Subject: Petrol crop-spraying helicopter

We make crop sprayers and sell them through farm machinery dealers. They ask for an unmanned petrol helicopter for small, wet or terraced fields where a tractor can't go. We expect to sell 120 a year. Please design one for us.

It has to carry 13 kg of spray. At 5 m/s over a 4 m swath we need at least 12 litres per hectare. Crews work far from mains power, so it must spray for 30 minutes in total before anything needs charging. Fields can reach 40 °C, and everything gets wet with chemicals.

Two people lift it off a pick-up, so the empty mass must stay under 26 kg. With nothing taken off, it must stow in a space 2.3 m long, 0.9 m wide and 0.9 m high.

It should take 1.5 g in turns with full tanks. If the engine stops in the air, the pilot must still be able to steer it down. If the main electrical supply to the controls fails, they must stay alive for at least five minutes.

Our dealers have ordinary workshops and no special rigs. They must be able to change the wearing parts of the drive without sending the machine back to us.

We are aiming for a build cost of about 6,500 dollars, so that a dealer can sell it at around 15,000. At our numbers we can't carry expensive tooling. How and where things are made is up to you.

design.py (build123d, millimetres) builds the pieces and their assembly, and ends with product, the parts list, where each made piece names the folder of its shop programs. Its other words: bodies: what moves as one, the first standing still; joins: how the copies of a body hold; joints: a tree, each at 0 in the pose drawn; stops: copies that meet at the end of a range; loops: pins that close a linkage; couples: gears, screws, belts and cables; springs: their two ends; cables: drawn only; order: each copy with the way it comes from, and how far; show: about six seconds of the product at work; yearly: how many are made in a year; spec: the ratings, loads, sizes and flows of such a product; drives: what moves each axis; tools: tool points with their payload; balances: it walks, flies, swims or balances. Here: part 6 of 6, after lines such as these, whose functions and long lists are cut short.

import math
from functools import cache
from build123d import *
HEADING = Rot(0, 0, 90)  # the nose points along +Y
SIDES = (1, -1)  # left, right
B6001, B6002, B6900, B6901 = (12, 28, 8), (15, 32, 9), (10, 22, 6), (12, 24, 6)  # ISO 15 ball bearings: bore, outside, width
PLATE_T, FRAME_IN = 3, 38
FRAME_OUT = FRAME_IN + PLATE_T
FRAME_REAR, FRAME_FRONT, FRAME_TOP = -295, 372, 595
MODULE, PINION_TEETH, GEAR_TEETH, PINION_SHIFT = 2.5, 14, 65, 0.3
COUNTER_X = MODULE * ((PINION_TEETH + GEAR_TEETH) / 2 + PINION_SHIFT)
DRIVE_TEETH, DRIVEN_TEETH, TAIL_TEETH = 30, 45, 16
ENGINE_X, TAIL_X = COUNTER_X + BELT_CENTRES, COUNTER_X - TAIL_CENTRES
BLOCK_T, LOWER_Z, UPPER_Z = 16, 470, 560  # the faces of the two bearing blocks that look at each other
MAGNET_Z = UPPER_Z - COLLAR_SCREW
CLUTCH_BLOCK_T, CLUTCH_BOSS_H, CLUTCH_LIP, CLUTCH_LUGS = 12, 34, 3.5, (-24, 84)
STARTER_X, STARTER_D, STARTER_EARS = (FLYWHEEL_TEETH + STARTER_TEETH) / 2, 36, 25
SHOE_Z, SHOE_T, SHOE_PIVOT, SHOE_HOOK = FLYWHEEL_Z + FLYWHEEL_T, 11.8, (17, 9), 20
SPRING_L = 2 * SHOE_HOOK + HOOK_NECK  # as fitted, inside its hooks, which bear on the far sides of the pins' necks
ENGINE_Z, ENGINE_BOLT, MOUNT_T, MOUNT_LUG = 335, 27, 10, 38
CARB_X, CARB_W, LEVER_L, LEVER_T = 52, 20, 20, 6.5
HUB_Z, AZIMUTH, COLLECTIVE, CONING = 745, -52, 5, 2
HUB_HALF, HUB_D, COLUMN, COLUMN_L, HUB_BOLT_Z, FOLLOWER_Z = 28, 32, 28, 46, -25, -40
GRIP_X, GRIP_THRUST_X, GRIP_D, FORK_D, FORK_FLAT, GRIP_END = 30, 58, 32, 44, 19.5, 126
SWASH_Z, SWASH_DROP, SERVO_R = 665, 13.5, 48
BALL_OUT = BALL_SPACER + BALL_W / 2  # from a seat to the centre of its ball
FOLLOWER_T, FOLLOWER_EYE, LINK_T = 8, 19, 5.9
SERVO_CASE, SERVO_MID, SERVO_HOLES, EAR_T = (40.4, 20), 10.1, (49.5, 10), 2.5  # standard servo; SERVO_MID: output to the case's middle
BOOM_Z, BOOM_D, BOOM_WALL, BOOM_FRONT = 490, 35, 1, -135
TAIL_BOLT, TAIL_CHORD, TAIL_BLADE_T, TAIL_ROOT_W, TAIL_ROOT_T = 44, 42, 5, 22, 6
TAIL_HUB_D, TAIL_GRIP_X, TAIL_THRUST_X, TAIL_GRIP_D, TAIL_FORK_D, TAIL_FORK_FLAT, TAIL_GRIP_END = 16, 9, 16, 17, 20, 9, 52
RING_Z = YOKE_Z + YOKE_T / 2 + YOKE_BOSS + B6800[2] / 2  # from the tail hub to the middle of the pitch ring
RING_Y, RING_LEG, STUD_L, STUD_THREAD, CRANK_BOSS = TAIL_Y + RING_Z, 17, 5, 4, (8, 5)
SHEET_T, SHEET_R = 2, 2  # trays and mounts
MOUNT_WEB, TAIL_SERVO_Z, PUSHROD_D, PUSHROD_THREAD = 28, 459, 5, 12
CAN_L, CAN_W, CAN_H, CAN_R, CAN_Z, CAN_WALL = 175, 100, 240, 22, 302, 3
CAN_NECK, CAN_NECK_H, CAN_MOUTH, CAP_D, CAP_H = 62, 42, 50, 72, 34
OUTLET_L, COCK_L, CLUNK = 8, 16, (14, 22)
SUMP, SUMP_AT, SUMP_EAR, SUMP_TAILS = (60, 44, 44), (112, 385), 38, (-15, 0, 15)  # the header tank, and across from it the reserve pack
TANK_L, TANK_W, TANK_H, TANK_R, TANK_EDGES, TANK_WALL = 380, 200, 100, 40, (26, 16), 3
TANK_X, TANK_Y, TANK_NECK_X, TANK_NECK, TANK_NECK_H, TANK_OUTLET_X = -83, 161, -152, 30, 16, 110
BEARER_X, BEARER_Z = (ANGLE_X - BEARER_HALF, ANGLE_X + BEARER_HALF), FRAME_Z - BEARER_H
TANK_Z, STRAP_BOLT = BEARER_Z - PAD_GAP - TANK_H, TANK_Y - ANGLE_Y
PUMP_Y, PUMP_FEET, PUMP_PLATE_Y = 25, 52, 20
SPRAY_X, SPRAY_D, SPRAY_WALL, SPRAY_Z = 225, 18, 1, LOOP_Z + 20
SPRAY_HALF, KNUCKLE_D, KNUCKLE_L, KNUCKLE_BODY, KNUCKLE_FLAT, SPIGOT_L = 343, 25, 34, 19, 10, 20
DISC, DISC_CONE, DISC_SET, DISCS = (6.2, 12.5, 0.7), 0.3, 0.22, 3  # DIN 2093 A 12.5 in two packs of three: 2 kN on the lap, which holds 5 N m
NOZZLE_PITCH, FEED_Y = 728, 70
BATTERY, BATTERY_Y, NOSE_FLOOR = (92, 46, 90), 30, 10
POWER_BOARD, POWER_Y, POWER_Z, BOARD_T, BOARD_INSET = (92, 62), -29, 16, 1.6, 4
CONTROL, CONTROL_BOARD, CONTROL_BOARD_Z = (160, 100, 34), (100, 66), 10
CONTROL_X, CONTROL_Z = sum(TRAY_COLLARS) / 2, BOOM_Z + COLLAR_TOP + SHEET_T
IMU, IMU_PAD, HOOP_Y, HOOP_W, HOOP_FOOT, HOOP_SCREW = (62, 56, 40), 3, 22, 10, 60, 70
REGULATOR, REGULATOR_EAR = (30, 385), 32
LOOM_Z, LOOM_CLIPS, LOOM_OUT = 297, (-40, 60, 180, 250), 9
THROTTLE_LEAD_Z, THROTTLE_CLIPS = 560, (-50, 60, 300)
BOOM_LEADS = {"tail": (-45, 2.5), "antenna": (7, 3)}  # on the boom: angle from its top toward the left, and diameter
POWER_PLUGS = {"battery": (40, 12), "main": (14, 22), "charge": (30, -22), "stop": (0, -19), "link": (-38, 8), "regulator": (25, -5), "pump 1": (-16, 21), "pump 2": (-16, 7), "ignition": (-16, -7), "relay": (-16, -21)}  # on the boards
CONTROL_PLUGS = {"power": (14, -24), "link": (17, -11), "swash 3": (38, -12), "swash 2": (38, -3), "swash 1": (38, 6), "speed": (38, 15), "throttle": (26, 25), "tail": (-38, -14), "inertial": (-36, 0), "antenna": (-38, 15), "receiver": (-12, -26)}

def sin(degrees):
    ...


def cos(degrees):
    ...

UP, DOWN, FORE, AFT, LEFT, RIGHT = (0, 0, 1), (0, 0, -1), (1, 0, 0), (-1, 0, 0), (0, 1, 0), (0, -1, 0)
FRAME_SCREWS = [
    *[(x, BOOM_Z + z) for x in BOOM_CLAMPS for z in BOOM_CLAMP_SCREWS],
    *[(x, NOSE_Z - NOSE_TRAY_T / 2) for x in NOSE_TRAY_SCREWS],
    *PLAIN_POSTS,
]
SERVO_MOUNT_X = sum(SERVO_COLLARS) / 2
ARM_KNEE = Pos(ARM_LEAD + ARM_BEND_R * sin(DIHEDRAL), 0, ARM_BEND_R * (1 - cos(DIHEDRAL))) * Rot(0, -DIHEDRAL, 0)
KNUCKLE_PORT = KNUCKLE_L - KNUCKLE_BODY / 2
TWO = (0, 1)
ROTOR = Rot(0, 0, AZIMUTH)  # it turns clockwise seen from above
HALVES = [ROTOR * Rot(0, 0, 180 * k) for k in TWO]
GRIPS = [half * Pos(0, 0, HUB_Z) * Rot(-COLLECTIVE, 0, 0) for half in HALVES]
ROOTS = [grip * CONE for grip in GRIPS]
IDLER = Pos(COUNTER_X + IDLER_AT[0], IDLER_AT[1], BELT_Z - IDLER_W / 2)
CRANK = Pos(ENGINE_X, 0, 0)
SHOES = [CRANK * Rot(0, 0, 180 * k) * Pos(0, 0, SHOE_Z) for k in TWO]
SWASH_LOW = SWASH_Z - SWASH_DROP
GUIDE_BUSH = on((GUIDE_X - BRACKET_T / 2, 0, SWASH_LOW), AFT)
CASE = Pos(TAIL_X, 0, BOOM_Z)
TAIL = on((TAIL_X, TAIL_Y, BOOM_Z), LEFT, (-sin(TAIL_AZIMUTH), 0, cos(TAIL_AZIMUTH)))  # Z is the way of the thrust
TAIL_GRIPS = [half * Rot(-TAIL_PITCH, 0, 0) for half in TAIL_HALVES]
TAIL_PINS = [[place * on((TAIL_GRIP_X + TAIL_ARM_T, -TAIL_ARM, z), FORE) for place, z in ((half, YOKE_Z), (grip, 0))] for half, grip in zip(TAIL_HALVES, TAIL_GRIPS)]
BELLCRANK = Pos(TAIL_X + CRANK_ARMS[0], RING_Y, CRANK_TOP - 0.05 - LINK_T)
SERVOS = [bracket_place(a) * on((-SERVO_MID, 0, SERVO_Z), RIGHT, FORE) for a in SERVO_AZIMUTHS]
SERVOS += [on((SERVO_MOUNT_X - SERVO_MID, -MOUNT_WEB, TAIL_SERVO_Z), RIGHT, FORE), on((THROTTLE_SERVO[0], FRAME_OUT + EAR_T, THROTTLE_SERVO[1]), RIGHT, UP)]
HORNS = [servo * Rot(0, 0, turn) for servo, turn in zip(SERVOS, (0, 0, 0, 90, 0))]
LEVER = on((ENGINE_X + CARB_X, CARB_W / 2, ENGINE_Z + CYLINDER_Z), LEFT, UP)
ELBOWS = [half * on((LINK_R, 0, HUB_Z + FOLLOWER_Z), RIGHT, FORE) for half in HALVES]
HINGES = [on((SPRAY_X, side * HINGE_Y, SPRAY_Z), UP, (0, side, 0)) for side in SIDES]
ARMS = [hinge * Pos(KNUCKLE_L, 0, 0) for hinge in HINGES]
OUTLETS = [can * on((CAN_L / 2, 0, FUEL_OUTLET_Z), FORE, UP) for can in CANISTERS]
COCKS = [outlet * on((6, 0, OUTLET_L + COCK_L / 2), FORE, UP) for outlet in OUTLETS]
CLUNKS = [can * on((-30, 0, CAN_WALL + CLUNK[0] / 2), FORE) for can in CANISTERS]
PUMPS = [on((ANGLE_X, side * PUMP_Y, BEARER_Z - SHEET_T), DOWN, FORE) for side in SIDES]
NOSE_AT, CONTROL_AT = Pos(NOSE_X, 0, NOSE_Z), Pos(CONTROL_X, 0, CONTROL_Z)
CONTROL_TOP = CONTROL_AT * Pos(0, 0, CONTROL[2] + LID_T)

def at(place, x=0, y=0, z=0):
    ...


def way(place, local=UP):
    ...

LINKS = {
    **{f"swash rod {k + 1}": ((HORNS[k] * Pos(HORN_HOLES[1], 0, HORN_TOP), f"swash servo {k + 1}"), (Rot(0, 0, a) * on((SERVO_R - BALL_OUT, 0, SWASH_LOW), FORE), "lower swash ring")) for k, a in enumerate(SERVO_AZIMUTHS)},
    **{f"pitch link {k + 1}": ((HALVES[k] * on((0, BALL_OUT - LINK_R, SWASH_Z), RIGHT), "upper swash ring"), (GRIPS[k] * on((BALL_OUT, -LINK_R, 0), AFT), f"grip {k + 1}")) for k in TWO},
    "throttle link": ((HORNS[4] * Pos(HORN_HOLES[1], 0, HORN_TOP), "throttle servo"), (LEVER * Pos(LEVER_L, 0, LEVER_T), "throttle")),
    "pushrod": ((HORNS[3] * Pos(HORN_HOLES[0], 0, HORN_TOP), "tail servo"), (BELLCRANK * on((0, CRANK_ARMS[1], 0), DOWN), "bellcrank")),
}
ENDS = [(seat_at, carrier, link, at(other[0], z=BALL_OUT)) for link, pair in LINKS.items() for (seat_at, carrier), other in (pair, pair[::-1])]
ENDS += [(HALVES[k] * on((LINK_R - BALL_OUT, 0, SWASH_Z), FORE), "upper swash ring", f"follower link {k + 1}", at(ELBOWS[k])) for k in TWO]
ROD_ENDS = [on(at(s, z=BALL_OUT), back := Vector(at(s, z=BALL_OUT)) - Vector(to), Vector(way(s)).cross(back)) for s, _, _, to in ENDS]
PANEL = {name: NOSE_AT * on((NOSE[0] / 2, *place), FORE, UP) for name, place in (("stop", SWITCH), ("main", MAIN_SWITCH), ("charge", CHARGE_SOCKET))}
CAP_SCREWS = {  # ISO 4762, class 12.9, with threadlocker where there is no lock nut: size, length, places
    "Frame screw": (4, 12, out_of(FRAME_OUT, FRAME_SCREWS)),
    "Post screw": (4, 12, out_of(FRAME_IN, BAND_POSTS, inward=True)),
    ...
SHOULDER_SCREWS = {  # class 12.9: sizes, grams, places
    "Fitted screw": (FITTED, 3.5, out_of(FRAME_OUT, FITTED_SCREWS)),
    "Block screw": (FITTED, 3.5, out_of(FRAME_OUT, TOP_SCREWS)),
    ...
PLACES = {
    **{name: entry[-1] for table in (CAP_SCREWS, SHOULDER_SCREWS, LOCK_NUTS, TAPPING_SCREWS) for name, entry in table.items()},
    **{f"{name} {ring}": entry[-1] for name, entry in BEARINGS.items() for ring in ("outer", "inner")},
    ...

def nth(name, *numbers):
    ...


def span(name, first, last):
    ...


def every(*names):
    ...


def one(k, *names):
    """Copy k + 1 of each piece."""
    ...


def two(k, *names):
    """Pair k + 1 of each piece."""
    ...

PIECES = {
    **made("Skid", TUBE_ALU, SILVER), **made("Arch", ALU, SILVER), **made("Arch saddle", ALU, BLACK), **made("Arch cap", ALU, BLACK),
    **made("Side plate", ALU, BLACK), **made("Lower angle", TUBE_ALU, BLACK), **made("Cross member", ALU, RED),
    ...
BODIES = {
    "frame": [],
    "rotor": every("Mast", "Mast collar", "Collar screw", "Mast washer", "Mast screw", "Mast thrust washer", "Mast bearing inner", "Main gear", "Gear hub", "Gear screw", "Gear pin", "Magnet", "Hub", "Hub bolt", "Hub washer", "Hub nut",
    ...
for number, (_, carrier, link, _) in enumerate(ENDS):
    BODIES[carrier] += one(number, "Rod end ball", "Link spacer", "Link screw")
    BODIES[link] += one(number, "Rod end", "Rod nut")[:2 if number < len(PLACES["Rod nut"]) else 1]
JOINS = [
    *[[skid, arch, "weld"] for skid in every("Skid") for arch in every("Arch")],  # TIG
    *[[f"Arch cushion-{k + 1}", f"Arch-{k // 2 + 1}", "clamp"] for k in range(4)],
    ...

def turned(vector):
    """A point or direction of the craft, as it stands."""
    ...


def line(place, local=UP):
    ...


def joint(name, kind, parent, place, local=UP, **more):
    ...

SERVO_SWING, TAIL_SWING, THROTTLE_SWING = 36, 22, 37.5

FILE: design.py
JOINTS = [
    joint("rotor", "hinge", "frame", Pos(0, 0, UPPER_Z), DOWN),
    joint("countershaft", "hinge", "frame", Pos(COUNTER_X, 0, UPPER_Z)),
    joint("bell", "hinge", "frame", CRANK * Pos(0, 0, UPPER_Z)),
    joint("idler", "hinge", "frame", IDLER * Pos(0, 0, B6900[2] / 2)),
    joint("crank", "hinge", "frame", CRANK * Pos(0, 0, ENGINE_Z + 90)),
    *[joint(f"shoe {k + 1}", "hinge", "crank", SHOES[k] * Pos(*SHOE_PIVOT, SHOE_T / 2), range=[0, 5.4], holds_by="load") for k in TWO],
    *[joint(f"swash servo {k + 1}", "hinge", "frame", HORNS[k] * Pos(0, 0, 10), range=[-SERVO_SWING, SERVO_SWING]) for k in range(3)],
    joint("tail servo", "hinge", "frame", HORNS[3] * Pos(0, 0, 10), range=[-TAIL_SWING, TAIL_SWING]),
    joint("throttle servo", "hinge", "frame", HORNS[4] * Pos(0, 0, 10), range=[-THROTTLE_SWING, THROTTLE_SWING]),
    joint("throttle", "hinge", "frame", LEVER),
    *[joint(f"fuel cock {k + 1}", "hinge", "frame", COCKS[k], range=[0, 90], holds_by=one(k, "Fuel cock", "Cock lever")) for k in TWO],
    joint("swivel", "slide", "rotor", Pos(0, 0, SWASH_Z)),
    joint("upper swash ring", "ball", "swivel", ROTOR * Pos(0, 0, SWASH_Z)),
    joint("lower swash ring", "hinge", "upper swash ring", Pos(0, 0, SWASH_LOW)),
    joint("guide bush", "slide", "lower swash ring", GUIDE_BUSH),
    *[joint(link, "ball", carrier, seat_at * Pos(0, 0, BALL_OUT)) for link, ((seat_at, carrier), _) in LINKS.items()],
    *[joint(f"follower arm {k + 1}", "hinge", "rotor", HALVES[k] * Pos(0, COLUMN / 2 + 3, HUB_Z + FOLLOWER_Z), LEFT) for k in TWO],
    *[joint(f"follower link {k + 1}", "hinge", f"follower arm {k + 1}", ELBOWS[k]) for k in TWO],
    *[joint(f"grip {k + 1}", "hinge", "rotor", GRIPS[k] * Pos(GRIP_X + 3, 0, 0), AFT) for k in TWO],
    *[joint(f"blade {k + 1}", "hinge", f"grip {k + 1}", ROOTS[k], range=[-106, 106], holds_by=[f"Grip-{k + 1}", f"Root washer-{2 * k + 1}"]) for k in TWO],
    joint("tail rotor", "hinge", "frame", CASE, RIGHT),
    joint("slider", "slide", "tail rotor", TAIL * Pos(0, 0, RING_Z)),
    joint("pitch ring", "hinge", "slider", TAIL * Pos(0, 0, RING_Z)),
    joint("bellcrank", "hinge", "frame", BELLCRANK * Pos(0, 0, LINK_T / 2)),
    *[joint(f"tail link {k + 1}", "hinge", "slider", TAIL_PINS[k][0] * Pos(0, 0, 3)) for k in TWO],
    *[joint(f"tail grip {k + 1}", "hinge", "tail rotor", TAIL_GRIPS[k] * Pos(TAIL_GRIP_X + 2, 0, 0), AFT) for k in TWO],
    *[joint(f"tail blade {k + 1}", "hinge", f"tail grip {k + 1}", TAIL_GRIPS[k] * Pos(TAIL_BOLT, 0, 0), range=[-103, 99], holds_by=[f"Tail grip-{k + 1}", f"Tail doubler-{2 * k + 1}"]) for k in TWO],
    *[joint(f"spray arm {k + 1}", "hinge", "frame", HINGES[k], (0, 0, side), range=[0, 90], holds_by=[f"Inner knuckle-{k + 1}", f"{name} knuckle-1"]) for k, (side, name) in enumerate(zip(SIDES, ("Left", "Right")))],
]
LOOPS = [
    *[{"between": [link, carrier], "type": "ball", **line(seat_at * Pos(0, 0, BALL_OUT))} for seat_at, carrier, link, _ in ENDS[1:14:2] + ENDS[14:]],
    {"between": ["frame", "guide bush"], "type": "slot", **line(GUIDE_BUSH), "along": UP},
    {"between": ["bellcrank", "pitch ring"], "type": "slot", **line(Pos(TAIL_X, RING_Y, BOOM_Z - RING_LEG - STUD_L), LEFT), "along": UP},
    *[{"between": [f"tail link {k + 1}", f"tail grip {k + 1}"], **line(TAIL_PINS[k][1] * Pos(0, 0, 3))} for k in TWO],
]
REDUCTION, EFFICIENCY = GEAR_TEETH / PINION_TEETH * DRIVEN_TEETH / DRIVE_TEETH, 0.95
SHANKS = {name: length for name, (_, length, _) in CAP_SCREWS.items()} | {name: size[1] + size[3] for name, (size, _, _) in SHOULDER_SCREWS.items()}


def put(side, *names, travel=60):
    return {"put": list(names), "from": turned(side), "travel": travel}


def route(names, *moves):
    return {"put": names, "path": [turned(move) for move in moves]}


def group(name, *steps):
    return {"group": name, "steps": list(steps)}


def first(*names):
    return {"put": list(names)}


def drive_in(names, travel=None):
    """Screws, nuts and fittings go in along their own axes, in one step for each way."""
    steps = {}
    for copy in names:
        name, _, number = copy.rpartition("-")
        axis = tuple(round(v, 6) + 0 for v in way(PLACES[name][int(number) - 1]))
        steps.setdefault(axis, put(axis, travel=travel or SHANKS.get(name, 16) + 2))["put"].append(copy)
    return list(steps.values())


def rings(name, k):
    return one(k, f"{name} outer", f"{name} inner")


def link_group(name, first_end, rod):
    return group(name, first(rod), *[put(way(ROD_ENDS[end]), *one(end, *parts), travel=14) for end in (first_end, first_end + 1) for parts in (["Rod nut"], ["Rod end", "Rod end ball"])])


def spacers(*ends):
    return drive_in([f"Link spacer-{k + 1}" for k in ends], 4)


def link_screws(*ends):
    return drive_in([f"Link screw-{k + 1}" for k in ends])


def grip_group(k, tail):
    name, out = ("Tail grip", way(TAIL_GRIPS[k], FORE)) if tail else ("Grip", way(GRIPS[k], FORE))
    thrust, back = "Tail thrust" if tail else "Grip thrust", tuple(-Vector(out))
    inboard, outboard = [rings("Tail grip bearing", 2 * k + n) for n in TWO] if tail else [rings(bearing, k) for bearing in ("Grip bearing", "Fork bearing")]
    return group(f"{name} {k + 1}".lower(), first(f"{name}-{k + 1}"), put(back, *inboard, travel=10), put(out, *one(k, f"{thrust} race", f"{thrust} washer"), travel=75),
                 put(out, *one(k, "Tail shim" if tail else "Grip shim"), travel=75), put(out, *outboard, travel=75),
                 *([] if tail else [put(way(GRIPS[k], RIGHT), *one(k, "Pitch arm")), *drive_in(two(k, "Arm screw"))]))


FRAME_HALF = len(FRAME_SCREWS)
ORDER = [
    first(*every("Skid")), put(UP, *every("Arch"), travel=140),
    {"put": every("Arch cushion"), "in_place": "opened"}, put(UP, *every("Arch saddle")),
    group("frame",
          group("left plate", first("Side plate-1"), put(LEFT, *nth("Cross member", 7, 8)), *drive_in(two(0, "Post screw")), put(RIGHT, "Ignition module-1", "Starter relay-1", "Header tank-1"), *drive_in(span("Unit bolt", 1, 6)), *drive_in(span("Unit nut", 1, 5)), route(["Unit nut-6"], (0, -8, 0), (0, 0, -30)),
                put(LEFT, *one(4, "Servo", "Servo horn")), *drive_in(span("Servo screw", 13, 16)), put(LEFT, "Lower angle-1"), *drive_in(span("Angle bolt", 1, 4)), *drive_in(span("Angle nut", 1, 4)), *spacers(10),
                *drive_in(span("Loom clip", 1, 4) + span("Loom clip", 9, 11))),
          first("@left plate"),
          put(RIGHT, *span("Cross member", 1, 6), *every("Boom clamp"), "Nose tray-1", "Brace bar-1"),
          group("freewheels", first("Freewheel-1"), put(UP, "Freewheel-2"), *drive_in(["Pulley key-1"])),
          group("driven pulley", first("Driven pulley-1"), put(UP, "@freewheels"), put(UP, "Circlip-1")),
          group("countershaft", first("Countershaft-1"), put(DOWN, "Front tail pulley-1"), *drive_in(["Pulley pin-1"], 24), put(DOWN, "Shaft spacer-1"), put(DOWN, *rings("Shaft bearing", 0)),
                *drive_in(["Shaft key-1"]), put(UP, "@driven pulley"), put(UP, "Freewheel spacer-1"), put(UP, *rings("Shaft bearing", 1))),
          group("gearbox", first("Bearing block-1"), put(UP, *rings("Mast bearing", 0)), put(UP, "@countershaft")),
          put(RIGHT, "@gearbox", travel=80),
          group("engine", first("Engine-1", "Crankshaft-1", "Throttle lever-1"), put(DOWN, "Engine mount-1"), *drive_in(every("Engine screw")), *drive_in(every("Heat washer")), put(UP, "Left baffle-1", "Right baffle-1", travel=70), *drive_in(every("Baffle screw")),
                put(UP, "Shroud floor-1", travel=90), *drive_in(every("Floor screw")), put(UP, "Fan-1"), put(UP, "Crank nut-1"),
                put(UP, "Shroud-1"), *drive_in(every("Shroud screw")), link_group("throttle link", 10, "Throttle rod-1"), *spacers(11), put(LEFT, "@throttle link", travel=8), *link_screws(11),
                put(UP, "Flywheel-1"), *drive_in(every("Flywheel screw")), put(UP, *every("Clutch shoe")), *drive_in(every("Shoe screw"), 20), put(UP, *every("Spring pin")), put(UP, "Clutch spring-1")),
          put(RIGHT, "@engine", travel=190), *link_screws(10),
          *drive_in(span("Fitted screw", 1, 4) + span("Frame screw", 1, FRAME_HALF)),
          group("right plate", first("Side plate-2"), put(RIGHT, *nth("Cross member", 9, 10)), *drive_in(two(1, "Post screw")), put(RIGHT, "Lower angle-2"), *drive_in(span("Angle bolt", 5, 8)), *drive_in(span("Angle nut", 5, 8)),
                put(LEFT, "Regulator-1", "Reserve pack-1"), *drive_in(span("Unit bolt", 7, 10)), *drive_in(span("Unit nut", 7, 10)), *drive_in(span("Loom clip", 5, 8))),
          put(RIGHT, "@right plate", travel=110), *drive_in(span("Fitted screw", 5, 8) + span("Frame screw", FRAME_HALF + 1, 2 * FRAME_HALF)), route(["Sensor nut-1"], (0, -6, 0), (0, 0, 40)), *drive_in(["Speed sensor-1"], 30)),
    put(UP, "@frame"), put(DOWN, *every("Arch cap")), *drive_in(every("Arch screw")),
    # tanks and pumps
    group("bearers", first(*every("Bearer")), put(DOWN, *every("Crush sleeve"), *span("Vessel pad", 1, 4)), group("pumps", first("Pump plate-1"), put(DOWN, *every("Pump")), *drive_in(every("Pump bolt")), *drive_in(every("Pump nut"))), put(DOWN, "@pumps"), *drive_in(every("Plate bolt")), *drive_in(every("Plate nut"))),
    put(DOWN, "@bearers"),
    *[step for k in TWO for step in (group(f"tank {k + 1}", first(*one(k, "Spray tank")), put(UP, *one(k, "Tank neck")), *drive_in(one(k, "Strainer", "Breather")), put(UP, ("Tank cap-1", "Funnel collar-1")[k])), put(DOWN, f"@tank {k + 1}", travel=100))],
    put(DOWN, *every("Tank strap"), travel=105), *drive_in(every("Strap bolt"), 45), *drive_in(every("Strap nut")),
    # tail
    group("boom", first("Tail boom-1"), put(FORE, "Rod guide-1", travel=1000), put(FORE, *every("Boom collar"), travel=920), *drive_in(span("Pinch screw", 3, 6)), put(AFT, "Tail case-1"), *drive_in(["Pinch screw-7"]), {"put": ["Cable tie-1"], "in_place": "tied"}),
    put(AFT, "@boom", travel=180), *drive_in(two(0, "Pinch screw")),
    *[group(f"tail plate {k + 1}", first(*one(k, "Tail plate")), put((0, -side, 0), *rings("Tail bearing", k))) for k, side in enumerate(SIDES)],
    put(LEFT, "@tail plate 1"), put(LEFT, "Fin-1"), *drive_in(every("Fin screw")), put(RIGHT, "Tail post-1"), *drive_in(["Case screw-7"]),
    group("tail shaft", first("Tail shaft-1"), put(LEFT, "Rear tail pulley-1"), *drive_in(["Pulley pin-2"], 24), put(LEFT, "Short tail spacer-1"), put(RIGHT, "Long tail spacer-1", travel=80)),
    # both belts are endless: they go over the countershaft while the upper block is off, the tail belt before the main gear and the mast
    put(RIGHT, "@tail shaft"), {"put": ["Tail belt-1"], "in_place": "threaded"}, put(RIGHT, "@tail plate 2", travel=70), *drive_in(span("Case screw", 1, 6)),
    group("main gear", first("Gear hub-1"), put(DOWN, "Main gear-1"), *drive_in(every("Gear screw"))), put(UP, "Mast collar-1", travel=120), route(["@main gear"], (-5.3, 0, 0), (0, -210, 0)),
    group("bell", first("Clutch bell-1"), put(DOWN, "Clutch liner-1"), put(UP, "Drive pulley-1", travel=70), *drive_in(["Drive pin-1"], 28), put(UP, "Shaft spacer-2")),
    group("clutch block", first("Clutch block-1"), put(UP, *rings("Shaft bearing", 2)), put(UP, "Bearing sleeve-1", "Bell spacer-1"), put(UP, *rings("Shaft bearing", 3)),
          put(DOWN, "@bell"), put(UP, "Bell washer-1"), *drive_in(["Bell screw-1"]), {"put": ["Drive belt-1"], "in_place": "wound"}), put(UP, "@clutch block", travel=110),
    group("upper block", first("Bearing block-2"), put(DOWN, *rings("Mast bearing", 1)), put(UP, "Mast-1", travel=140), put(DOWN, "Mast collar-2", travel=120), *drive_in(["Magnet-1", "Collar screw-2"])), put(UP, "@upper block", travel=160),
    *drive_in(every("Block screw")), *drive_in(["Gear pin-1"], 28), *drive_in(["Collar screw-1"]), put(DOWN, "Mast thrust race-1", "Mast thrust washer-1"), put(DOWN, "Mast washer-1"), *drive_in(["Mast screw-1"]),
    group("idler", first("Idler roller-1"), put(DOWN, *rings("Idler bearing", 0)), put(UP, *rings("Idler bearing", 1)), put(UP, "Idler axle-1"), put(DOWN, "Idler washer-1"), *drive_in(["Idler screw-1"])),
    route(["@idler"], (0, 0, -3), (0, 50, 0)), put(UP, "Bell washer-2"), *drive_in(["Tension screw-1"]),
    put(UP, "Starter-1", travel=110), *drive_in(every("Starter screw")),
    group("slider", first("Pitch ring-1"), put(LEFT, *rings("Slider bearing", 0)), put(LEFT, "Slider sleeve-1"), put(RIGHT, "Slider yoke-1"), *drive_in(["Ball stud-1"])), put(RIGHT, "@slider"),
    put(RIGHT, "Tail hub-1"), *drive_in(["Tail hub pin-1"], 20),
    *[step for k in TWO for out in [way(TAIL_GRIPS[k], FORE)] for step in (
        grip_group(k, True), put(out, f"@tail grip {k + 1}", travel=22), put(out, *one(k, "Tail washer"), travel=30), *drive_in(one(k, "Tail grip screw"), 30), put(out, *one(k, "Tail link"), travel=40), *drive_in(nth("Pivot screw", k + 5, k + 7), 12),
        group(f"tail blade {k + 1}", first(*one(k, "Tail blade")), *drive_in(two(k, "Tail doubler")), *drive_in(one(k, "Tail bush"))),
        put(out, f"@tail blade {k + 1}", travel=25), *drive_in(one(k, "Tail bolt washer")), *drive_in(one(k, "Tail blade bolt")), *drive_in(one(k, "Tail blade nut"), 8))],
    put(DOWN, "Bellcrank plate-1"), *drive_in(every("Crank plate screw")), group("bellcrank", first("Bellcrank-1"), put(UP, "Pivot bush-3")), put(DOWN, "@bellcrank"), *drive_in(["Pivot screw-9"]),
    group("tail servo", first("Servo mount-1"), put(RIGHT, *one(3, "Servo", "Servo horn")), *drive_in(every("Servo bolt")), *drive_in(every("Servo nut"))), route(["@tail servo"], (0, 0, 1), (0, -60, 0)), *drive_in(every("Mount screw")), put(UP, "Antenna-1"),
    group("pushrod", first("Pushrod-1"), *[step for k in TWO for step in (put(way(ROD_ENDS[12 + k]), *one(k, "Link stud"), travel=14), put(way(ROD_ENDS[12 + k]), *one(12 + k, "Rod end", "Rod end ball"), travel=12))]),
    *spacers(12, 13), route(["@pushrod"], (0, -20, 0), (0, 0, -40)), *link_screws(12, 13),
    *[step for k in TWO for step in (group(f"brace {k + 1}", first(*one(k, "Brace")), *[put(way(PLACES["Brace eye"][e], AFT), *one(e, "Brace eye"), travel=20) for e in (2 * k, 2 * k + 1)]), route([f"@brace {k + 1}"], (0, 6 * SIDES[k], 0), (0, 0, -25), (0, 200 * SIDES[k], 0)))],
    *drive_in(every("Brace bolt", "Brace screw")), *drive_in(["Brace nut-1"]),
    # servos, swashplate and head
    group("deck", first("Servo deck-1"), put(UP, *every("Servo bracket"), "Swash guide-1"), *drive_in(every("Bracket screw"))), put(UP, "@deck", travel=180), *drive_in(every("Deck screw")),
    *[step for k in range(3) for step in (put(UP, *one(k, "Servo", "Servo horn")), *drive_in(span("Servo screw", 4 * k + 1, 4 * k + 4)))],
    group("swashplate", first("Lower swash ring-1"), put(UP, *rings("Swash bearing", 0)), put(UP, "Upper swash ring-1"), group("swivel", first("Swivel race-1", "Swivel ball-1"), put(UP, "Swivel bush-1")), put(UP, "@swivel")),
    put(UP, "@swashplate", travel=110), put(UP, "Guide bush-1"), *drive_in(["Guide pin-1"], 55),
    *spacers(*range(6)), *[step for k in range(3) for step in (link_group(f"swash rod {k + 1}", 2 * k, f"Swash rod-{k + 1}"), put(way(ENDS[2 * k + 1][0]), f"@swash rod {k + 1}", travel=30))], *link_screws(*range(6)),
    put(UP, "Hub-1"), *drive_in(every("Hub washer")), *drive_in(["Hub bolt-1"]), *drive_in(["Hub nut-1"]), *drive_in(every("Damper")), *drive_in(["Spindle-1"], 110), *drive_in(every("Damper washer"), 50), *drive_in(every("Grip spacer"), 50),
    *[step for k in TWO for out in [way(GRIPS[k], FORE)] for step in (
        group(f"follower arm {k + 1}", first(*one(k, "Follower arm")), *drive_in(one(k, "Pivot bush"))), put(way(HALVES[k], LEFT), f"@follower arm {k + 1}"), *drive_in(one(k, "Pivot screw")),
        group(f"follower {k + 1}", first(*one(k, "Follower link")), put(DOWN, *one(k + 2, "Link stud")), put(DOWN, *one(14 + k, "Rod end", "Rod end ball"))),
        *spacers(14 + k), put(out, f"@follower {k + 1}", travel=14), *link_screws(14 + k), *drive_in(one(k + 2, "Pivot screw")))],
    *[step for k in TWO for out in [way(GRIPS[k], FORE)] for step in (
        grip_group(k, False), put(out, f"@grip {k + 1}", travel=70), put(out, *one(k, "Spindle washer")), *drive_in(one(k, "Spindle screw"), 76),
        link_group(f"pitch link {k + 1}", 6 + 2 * k, f"Pitch rod-{k + 1}"), *spacers(6 + 2 * k, 7 + 2 * k), put(way(HALVES[k], RIGHT), f"@pitch link {k + 1}", travel=20), *link_screws(6 + 2 * k, 7 + 2 * k))],
    # controller, exhaust and fuel
    put(UP, "Controller tray-1"),
    group("controller", first("Controller box-1"), *drive_in(two(1, "Grommet") + ["Service cover-1"]), put(UP, "Controller board-1"), *drive_in(span("Board screw", 5, 8))), put(UP, "@controller"), *drive_in(every("Tray screw")),
    group("controller lid", first("Controller lid-1"), put(DOWN, "Receiver-1"), put(UP, "Gel pad-1"), put(UP, "Inertial unit-1"), put(AFT, "Inertial plug-1"), put(UP, *every("Hoop pad")), put(UP, *every("Hoop")), *drive_in(every("Hoop screw"))),
    put(UP, "@controller lid"), *drive_in(span("Lid screw", 5, 8)),
    *[step for k, side in enumerate(SIDES) for step in (
        group(f"header {k + 1}", first(*one(k, "Header")), put(FORE, *one(k, "Header flange")), {"put": one(k, "Header sleeve"), "along": f"Header-{k + 1}"}),
        put(AFT, *one(k, "Port gasket"), travel=20), put(AFT, f"@header {k + 1}", travel=20), *drive_in(two(k, "Flange screw")),
        put(AFT, *one(k, "Pipe coupler")), put(AFT, *nth("Coupler clip", k + 1, k + 3)),
        group(f"pipe {k + 1}", first(*one(k, "Pipe barrel")), put(FORE, *one(k, "Front cone")), put(AFT, *one(k, "Rear cone")), put(AFT, *one(k, "Tail pipe")), put(FORE, *nth("Pipe clip", k + 1, k + 3), travel=360)),
        put(AFT, f"@pipe {k + 1}", travel=25))],
    *drive_in(every("Clip bolt")), *drive_in(every("Clip nut"), 9),
    *[put((0, side, 0), *one(k, "Cradle")) for k, side in enumerate(SIDES)], *drive_in(every("Cradle screw")),
    *[step for k in TWO for step in (group(f"canister {k + 1}", first(*one(k, "Canister")), *drive_in(one(k, "Canister neck", "Fuel barb")), put(FORE, *one(k, "Fuel cock", "Cock lever")),
                                           route(one(k, "Clunk"), (34, 0, 20), (0, 0, CAN_H + CAN_NECK_H)), put(UP, *one(k, "Canister cap"))), put(UP, f"@canister {k + 1}"))],
    *[step for k in TWO for step in (group(f"band strip {k + 1}", first(*one(k, "Band strip")), *drive_in(one(k + 4, "Vessel pad"))), put(UP, f"@band strip {k + 1}"))],
    *[put((0, side, 0), *one(k, "Canister band"), travel=110) for k, side in enumerate(SIDES)], *drive_in(every("Band screw")), put(UP, "Funnel-1", travel=15),
    group("nose lid", first("Nose lid-1"), put(DOWN, "Battery pad-1")),
    group("nose box", first("Nose box-1"), *drive_in(two(0, "Grommet")), put(UP, "Power board-1", travel=100), *drive_in(span("Board screw", 1, 4)), put(AFT, "Stop switch-1", "Main switch-1", "Charge socket-1", travel=30),
          put(FORE, "Switch nut-1", "Main switch nut-1", "Socket nut-1", travel=30), put(UP, "Battery-1", travel=100), put(UP, "@nose lid"), *drive_in(span("Lid screw", 1, 4))),
    put(UP, "@nose box"), *drive_in(every("Foot screw")),
    # spray boom and blades
    group("boom centre", first("Centre tube-1"), put(LEFT, "Nozzle-1", *every("Feed saddle"), travel=440), *[put((0, side, 0), *one(k, "Inner knuckle")) for k, side in enumerate(SIDES)], *drive_in(two(0, "Hose barb"))),
    put(UP, *every("Cross block")), put(UP, "@boom centre"), put(UP, *two(1, "Cross cap")), put(DOWN, *two(0, "Cross cap")), *drive_in(every("Cross screw")),
    *[step for k, name in enumerate(("Left", "Right")) for out in [way(ARMS[k] * ARM_KNEE, FORE)] for step in (
        group(f"spray arm {k + 1}", first(*one(k, "Spray arm")), put(out, *nth("Nozzle", 2 * k + 2, 2 * k + 3), travel=780), put(out, *one(k, "Tip plug")), put((0, -SIDES[k], 0), f"{name} knuckle-1"), *drive_in(one(k + 2, "Hose barb"))), put(UP, f"@spray arm {k + 1}"))],
    *drive_in(every("Hinge bolt")), *drive_in(every("Hinge washer")), *[put(DOWN, *two(k, "Disc spring"), travel=18) for k in range(2 * DISCS)], *drive_in(every("Hinge nut")),
    *[step for k in TWO for step in (
        group(f"blade {k + 1}", first(*one(k, "Main blade")), *drive_in(two(k, "Root doubler")), *drive_in(one(k, "Root bush"), 30), *drive_in(two(k, "Root washer")),
              put(way(ROOTS[k], DOWN), *one(k, "Blade weight")), put(way(ROOTS[k], LEFT), *one(k, "Trailing edge"))),
        put(way(ROOTS[k], FORE), f"@blade {k + 1}", travel=45), *drive_in(one(k, "Blade bolt washer", "Blade nut washer")), *drive_in(one(k, "Blade bolt")), *drive_in(one(k, "Blade nut")))],
]


def cable(d, finish, *corners):
    """A run on the frame through these corners, with bends of three and a half diameters."""
    points = [Vector(c) for c in corners]
    ways = [(b - a).normalized() for a, b in zip(points, points[1:])]
    through = [(points[0], ways[0])]
    for corner, before, after in zip(points[1:], ways, ways[1:]):
        back = 3.5 * d * math.tan(math.radians(before.get_angle(after)) / 2)
        through += [(corner - before * back, before), (corner + after * back, after)]
    return {"d": d, "finish": finish, "through": [["frame", turned(p), turned(w)] for p, w in through + [(points[-1], ways[-1])]]}


def on_power(plug, across=0):
    """A plug of the power board, or its second pin this far across."""
    x, y = POWER_PLUGS[plug]
    return at(NOSE_AT, x, y + across + POWER_Y, POWER_Z + BOARD_T)


def from_power(plug, y, z):
    """Up from a plug of the power board, and out through a grommet at this place."""
    return [on_power(plug), (*on_power(plug)[:2], z), (FRAME_FRONT + 10, y, z)]


def from_controller(plug, y, z):
    px, py = CONTROL_PLUGS[plug]
    return [at(CONTROL_AT, px, py, CONTROL_BOARD_Z + BOARD_T), (CONTROL_X + px, py, CONTROL_Z + 30), (CONTROL_X + math.copysign(CONTROL[0] / 2 - 8, px), y, z)]


def to_servo(k):
    return [at(SERVOS[k], SERVO_MID + SERVO_CASE[0] / 2 + out, 0, -21) for out in (16, 0)]


def hinge_hose(k):
    ends = [("frame", -KNUCKLE_PORT, (19, 68), UP), (f"spray arm {k + 1}", KNUCKLE_PORT, (68, 19), DOWN)]
    return {"d": 8, "finish": HOSE, "through": [[body, at(HEADING * HINGES[k], x, 0, KNUCKLE_FLAT + z), heading] for body, x, heights, heading in ends for z in heights]}


WIRE, RED_WIRE, WHITE_WIRE, HOSE, FUEL_HOSE = "black rubber", "red plastic", "white plastic", "#dfe3d2 plastic", "#c9b458 plastic"
PLUS, MINUS = (at(NOSE_AT, x, BATTERY_Y - BATTERY[1] / 2, 80) for x in (-8, 14))
LOOM_Y, PUMP_PORT_Z, STARTER_LEAD_Z = FRAME_IN - LOOM_OUT, BEARER_Z - SHEET_T - 30, UPPER_Z + CLUTCH_BLOCK_T + 13
FUEL_Z, SUMP_PORTS = 315, [(SUMP_AT[0] + x, FRAME_IN - SUMP[2] / 2, SUMP_AT[1] - SUMP[0] / 2 - 15) for x in SUMP_TAILS]
ON_BOOM = {name: ((BOOM_D + d + 0.2) / 2 * sin(angle), BOOM_Z + (BOOM_D + d + 0.2) / 2 * cos(angle)) for name, (angle, d) in BOOM_LEADS.items()}
# Rails:
#   battery, 12.8 V, behind its own protection board: 60 A to the starter through its relay; on the power board 5 A fused to the charge socket, and 20 A fused through the main switch to the rest
#   pumps, 2.1 A each, each behind a 5 A fuse of its own and on a MOSFET
#   armed, 1 A behind a 3 A fuse and the stop switch: ignition (0.8 A) and the relay's coil on their MOSFETs, and the chip that drives all four
#   servos, 7.4 V, 4.7 A at work and 28 A with all five stalled (18 A from the battery, which the fuse holds for a moment), from the regulator behind a 15 A fuse; if that fails, the reserve pack holds this rail for eight minutes
#   sensors, 5 V 0.4 A from the controller board: inertial unit, antenna and receiver on serial ports, speed sensor on a timer input; 3.3 V for the processor
#   on the controller each pin-out has a plug of its own: JST XH with 3 pins for servos and 4 for serial ports, PH with 3 for the speed sensor, 4 for programming and 5 for the link
CABLES = [
    cable(3, RED_WIRE, PLUS, (PLUS[0], -8, 398), (474, -17, 352), on_power("battery")),
    cable(3, RED_WIRE, at(PANEL["main"], 9, 0, -26), (448, -7, 393), on_power("main")),
    cable(3, RED_WIRE, at(PANEL["main"], -9, 0, -26), (448, -12, 375), on_power("main", -5)),
    cable(3, WIRE, on_power("charge"), (464, -51, 404), at(PANEL["charge"], z=-14)),
    cable(3, WIRE, MINUS, (MINUS[0], -12, 398), (470, -22, 385), on_power("battery", -5)),
    *[cable(3, RED_WIRE, on_power("stop", across), (*on_power("stop", across)[:2], 360), (450, -40, z), (476, -30, z)) for across, z in ((0, 393.5), (-5, 402.5))],
    cable(4, RED_WIRE, PLUS, (PLUS[0], -19.8, 398), (345, -19.8, 398), (345, -8, 512), (345, 12, 512)),
    cable(4, RED_WIRE, (345, 12, 528), (345, -7, 528), (345, -7, STARTER_LEAD_Z), (ENGINE_X + STARTER_X + 22, -7, STARTER_LEAD_Z)),
    cable(4, WIRE, MINUS, (MINUS[0], -24.2, 398), (336, -24.2, 398), (308, 7, 440), (308, 7, STARTER_LEAD_Z), (ENGINE_X + STARTER_X + 22, 7, STARTER_LEAD_Z)),
    cable(2.5, WIRE, *from_power("relay", -24.5, 365.5), (332, -24.5, 365.5), (336, 0, 420), (336, 0, 490), (358, 0, 520), (358, 12, 520)),
    cable(3, WIRE, *from_power("ignition", -19.5, 365.5), (322, -19.5, 365.5), (322, 0, 400), (322, 0, 490), (322, 16, 490)),
    cable(2.5, WIRE, (298, 22, 476), (298, 22, 456), (284, 0, 438), (ENGINE_X + 21, 0, 438)),  # crank sensor
    *[cable(4, RED_WIRE, *start, (262, side * 70, 526), (250, side * 124, 440), (236, side * 124, 383), (ENGINE_X + 10, side * 124, 383))
      for side, start in zip(SIDES, ([(292, 26, 526), (268, 26, 526)], [(298, 16, 526), (298, 0, 526), (268, -28, 526)]))],  # plug leads
    *[cable(3, WIRE, *from_power(f"pump {k + 1}", y, 360.5), (356, y, 360.5), (350, side * 14, LOOM_Z - 2.6), (290, side * LOOM_Y, LOOM_Z - 2.6), (-70, side * LOOM_Y, LOOM_Z - 2.6), (-152, side * PUMP_Y, LOOM_Z - 2.6), (-152, side * PUMP_Y, PUMP_PORT_Z + 7), at(PUMPS[k], -44, 0, 23))
      for k, (side, y) in enumerate(zip(SIDES, (-19.5, -24.5)))],
    cable(4, WIRE, *from_power("regulator", -22, 393), (312, -28, 393), (338, -14, 340), (336, -14, LOOM_Z + 1.5), (290, 1.4 - LOOM_Y, LOOM_Z + 1.5), (REGULATOR[0] + 11, 1.4 - LOOM_Y, LOOM_Z + 1.5), (REGULATOR[0] - 11, -LOOM_Y, 330), (REGULATOR[0] - 11, -LOOM_Y, REGULATOR[1] - 24)),
    cable(4, WIRE, at(CONTROL_AT, *CONTROL_PLUGS["power"], CONTROL_BOARD_Z + BOARD_T + 2), at(CONTROL_AT, 48, CONTROL_PLUGS["power"][1], CONTROL_BOARD_Z + BOARD_T + 3), (CONTROL_X + 66, -3, 533), (-200, -3, 533), (-160, -26, 533), (-116, -26, 533), (-116, -26, 400), (REGULATOR[0] - 16, -LOOM_Y, 400)),
    cable(4, WIRE, (SUMP_AT[0] - 21, -LOOM_Y, SUMP_AT[1]), (REGULATOR[0] + 16, -LOOM_Y, REGULATOR[1])),  # reserve pack to the regulator's output
    cable(2.5, WIRE, *from_controller("link", 0.8, 533), (-185, 0.8, 533), (-150, -20, 533), (-108, -20, 533), (-108, -2.2 - LOOM_Y, LOOM_Z + 1.5), (290, -2.2 - LOOM_Y, LOOM_Z + 1.5), (343, -17, LOOM_Z + 1.5), (343, -17, 363), *from_power("link", -22, 363)[::-1]),
    cable(2.5, WHITE_WIRE, *from_controller("swash 1", 4.1, 533), (-132, 4.1, 533), (-100, 6, 618), (-96, 64, 596), (-20, 74, 596), (74, 66, 601), *to_servo(0)),
    cable(2.5, WHITE_WIRE, *from_controller("swash 2", 3.2, 530.4), (-130, 3.2, 530.4), (-98, 2, 616), (-92, 40, 606), *to_servo(1)),
    cable(2.5, WHITE_WIRE, *from_controller("swash 3", 1, 529), (-134, 1, 529), (-102, -3, 618), (-85, -50, 604), (-20, -92, 601), *to_servo(2)),
    cable(2.5, WIRE, *from_controller("speed", 3.2, 535.6), (-190, 3.2, 535.6), (-140, 68, MAGNET_Z), (0, 68, MAGNET_Z), (0, FRAME_OUT + 12, MAGNET_Z)),
    cable(2.5, WIRE, *from_controller("throttle", 1, 537), (-200, 1, 537), *[(x, FRAME_OUT + LOOM_OUT, z) for x, z in ((-145, THROTTLE_LEAD_Z), (325, THROTTLE_LEAD_Z), (325, 490))], *to_servo(4)),
    cable(2.5, WIRE, *from_controller("tail", -2.5, 531), (-497, -2.5, 531), (-530, *ON_BOOM["tail"]), (-785, *ON_BOOM["tail"]), (-795, -21, 500), (-808, -23, 485), (-830, -17, TAIL_SERVO_Z), at(SERVOS[3], SERVO_MID + SERVO_CASE[0] / 2, 0, -11)),
    cable(3, WIRE, *from_controller("antenna", 2.5, 531), (-495, 2.5, 531), (-530, *ON_BOOM["antenna"]), (-820, *ON_BOOM["antenna"]), (-845, 0, 520), (SERVO_MOUNT_X + 28, 0, 520)),
    cable(3.5, WHITE_WIRE, *from_controller("inertial", 0, 536), (-496, 0, 536), (-496, 0, 575), at(CONTROL_TOP, -IMU[0] / 2 - 24, 0, IMU_PAD + IMU[2] / 2)),
    cable(2.5, WIRE, *from_controller("receiver", 0, 545)[:2], at(CONTROL_AT, CONTROL_PLUGS["receiver"][0], -12, 30)),
    *[cable(4, FUEL_HOSE, at(outlet, z=-15), at(outlet, z=-35), at(clunk, z=35), at(clunk, z=15)) for outlet, clunk in zip(OUTLETS, CLUNKS)],
    *[cable(4, FUEL_HOSE, at(outlet, z=OUTLET_L + COCK_L + 15), at(outlet, z=68), (port[0], side * 70, FUEL_Z), (*port[:2], FUEL_Z), port) for outlet, port, side in zip(OUTLETS, SUMP_PORTS, SIDES)],
    cable(4, FUEL_HOSE, SUMP_PORTS[2], (*SUMP_PORTS[2][:2], FUEL_Z), *[(ENGINE_X + CARB_X + 8, 0, z) for z in (FUEL_Z, 355)]),
    *[cable(8, HOSE, *[(x, side * y, TANK_Z - 8) for x, y in ((27, 132), (27, 90), (80, 44))], (80, side * 37, PUMP_PORT_Z), (20.5, side * 37, PUMP_PORT_Z)) for side in SIDES],  # strainer to pump
    *[cable(8, HOSE, (20.5, side * 13, PUMP_PORT_Z), (110, side * 13, PUMP_PORT_Z), (150, side * FEED_Y, SPRAY_Z), (SPRAY_X - 31, side * FEED_Y, SPRAY_Z)) for side in SIDES],  # pump to boom
    *[hinge_hose(k) for k in TWO],
]

product = {
    "name": "Petrol crop-spraying helicopter",
    "yearly": 120,
    "balances": True,

    "pieces": PIECES,
    "bodies": BODIES,
    "joins": JOINS,
    "joints": JOINTS,
    "loops": LOOPS,
    "couples": [
        {"follows": "countershaft", "drive": "rotor", "ratio": GEAR_TEETH / PINION_TEETH, "between": ["Countershaft-1", "Main gear-1"]},
        {"follows": "bell", "drive": "countershaft", "ratio": DRIVEN_TEETH / DRIVE_TEETH, "between": ["Drive pulley-1", "Driven pulley-1"], "belt": "Drive belt-1"},
        {"follows": "idler", "drive": "countershaft", "between": ["Idler roller-1", "Driven pulley-1"], "belt": "Drive belt-1", "crossed": True},  # it runs on the belt's back
        {"follows": "crank", "drive": "bell", "ratio": 1, "between": ["Clutch shoe-1", "Clutch liner-1"], "friction": True},
        {"follows": "tail rotor", "drive": "countershaft", "ratio": 1, "between": ["Rear tail pulley-1", "Front tail pulley-1"], "belt": "Tail belt-1"},
    ],
    "stops": [
        *[{"joint": f"shoe {k + 1}", "at": 0, "between": [f"Clutch shoe-{k + 1}", "Clutch liner-1"]} for k in TWO],
        *[{"joint": f"spray arm {k + 1}", "at": 0, "between": [f"{name} knuckle-1", f"Inner knuckle-{k + 1}"]} for k, name in enumerate(("Left", "Right"))],
    ],
    "springs": [{"copy": "Clutch spring-1", "from": ["shoe 2", at(HEADING * SHOES[1], 0, SPRING_L / 2, 16)], "to": ["shoe 1", at(HEADING * SHOES[0], 0, SPRING_L / 2, 16)]}],
    "drives": [
        {"joint": "rotor", "by": ["Engine-1", "Crankshaft-1"], "rated": int(5 * REDUCTION * EFFICIENCY), "peak": int(5.8 * REDUCTION * EFFICIENCY), "speed": 7800},
        *[{"joint": name, "by": one(k, "Servo", "Servo horn"), "rated": 1.7, "peak": 5, "speed": 460} for k, name in enumerate(("swash servo 1", "swash servo 2", "swash servo 3", "tail servo", "throttle servo"))],
    ],
    "tools": [{"on": "Bearer-2", "at": turned((TANK_X, 0, TANK_Z + TANK_H / 2)), "payload_kg": 13}],
    "cables": CABLES,
    "order": ORDER,
    "show": [
        {"move": {"throttle servo": 30, "rotor": 180}, "seconds": 1},
        {"move": {"rotor": 540, "swash servo 1": 20, "swash servo 2": 20, "swash servo 3": 20}, "seconds": 1.5, "steady": True},
        {"move": {"rotor": 900, "swash servo 1": -20, "swash servo 2": 18, "swash servo 3": 18, "tail servo": 20}, "seconds": 1.5, "steady": True},
        {"move": {"rotor": 1260, "swash servo 1": 0, "swash servo 2": -18, "swash servo 3": 18, "tail servo": -20}, "seconds": 1.5, "steady": True},
        {"move": {"rotor": 1440, "swash servo 2": 0, "swash servo 3": 0, "tail servo": 0, "throttle servo": -30}, "seconds": 1},
    ],
    "spec": {
        "grams": 20000,
        "volts": 12.8,
        "loads": [
            {"on": "Grip-1", "newtons": 6800, "way": turned(way(GRIPS[0], FORE))}, {"on": "Tail blade-1", "newtons": 820, "way": turned(way(TAIL_GRIPS[0], FORE))},  # the blades' pull at 1300 rpm
            {"on": "Hub-1", "newtons": 600, "way": UP}, {"on": "Spray tank-1", "newtons": 100, "way": DOWN},  # lift and a full tank at 1.5 g
        ],
        "flows": [{"of": "water", "bar": 3, "in": turned(at(PLACES["Feed saddle"][0], z=-29)), "out": turned(at(PLACES["Nozzle"][0], z=-32)), "bore": 1}],
    },
}
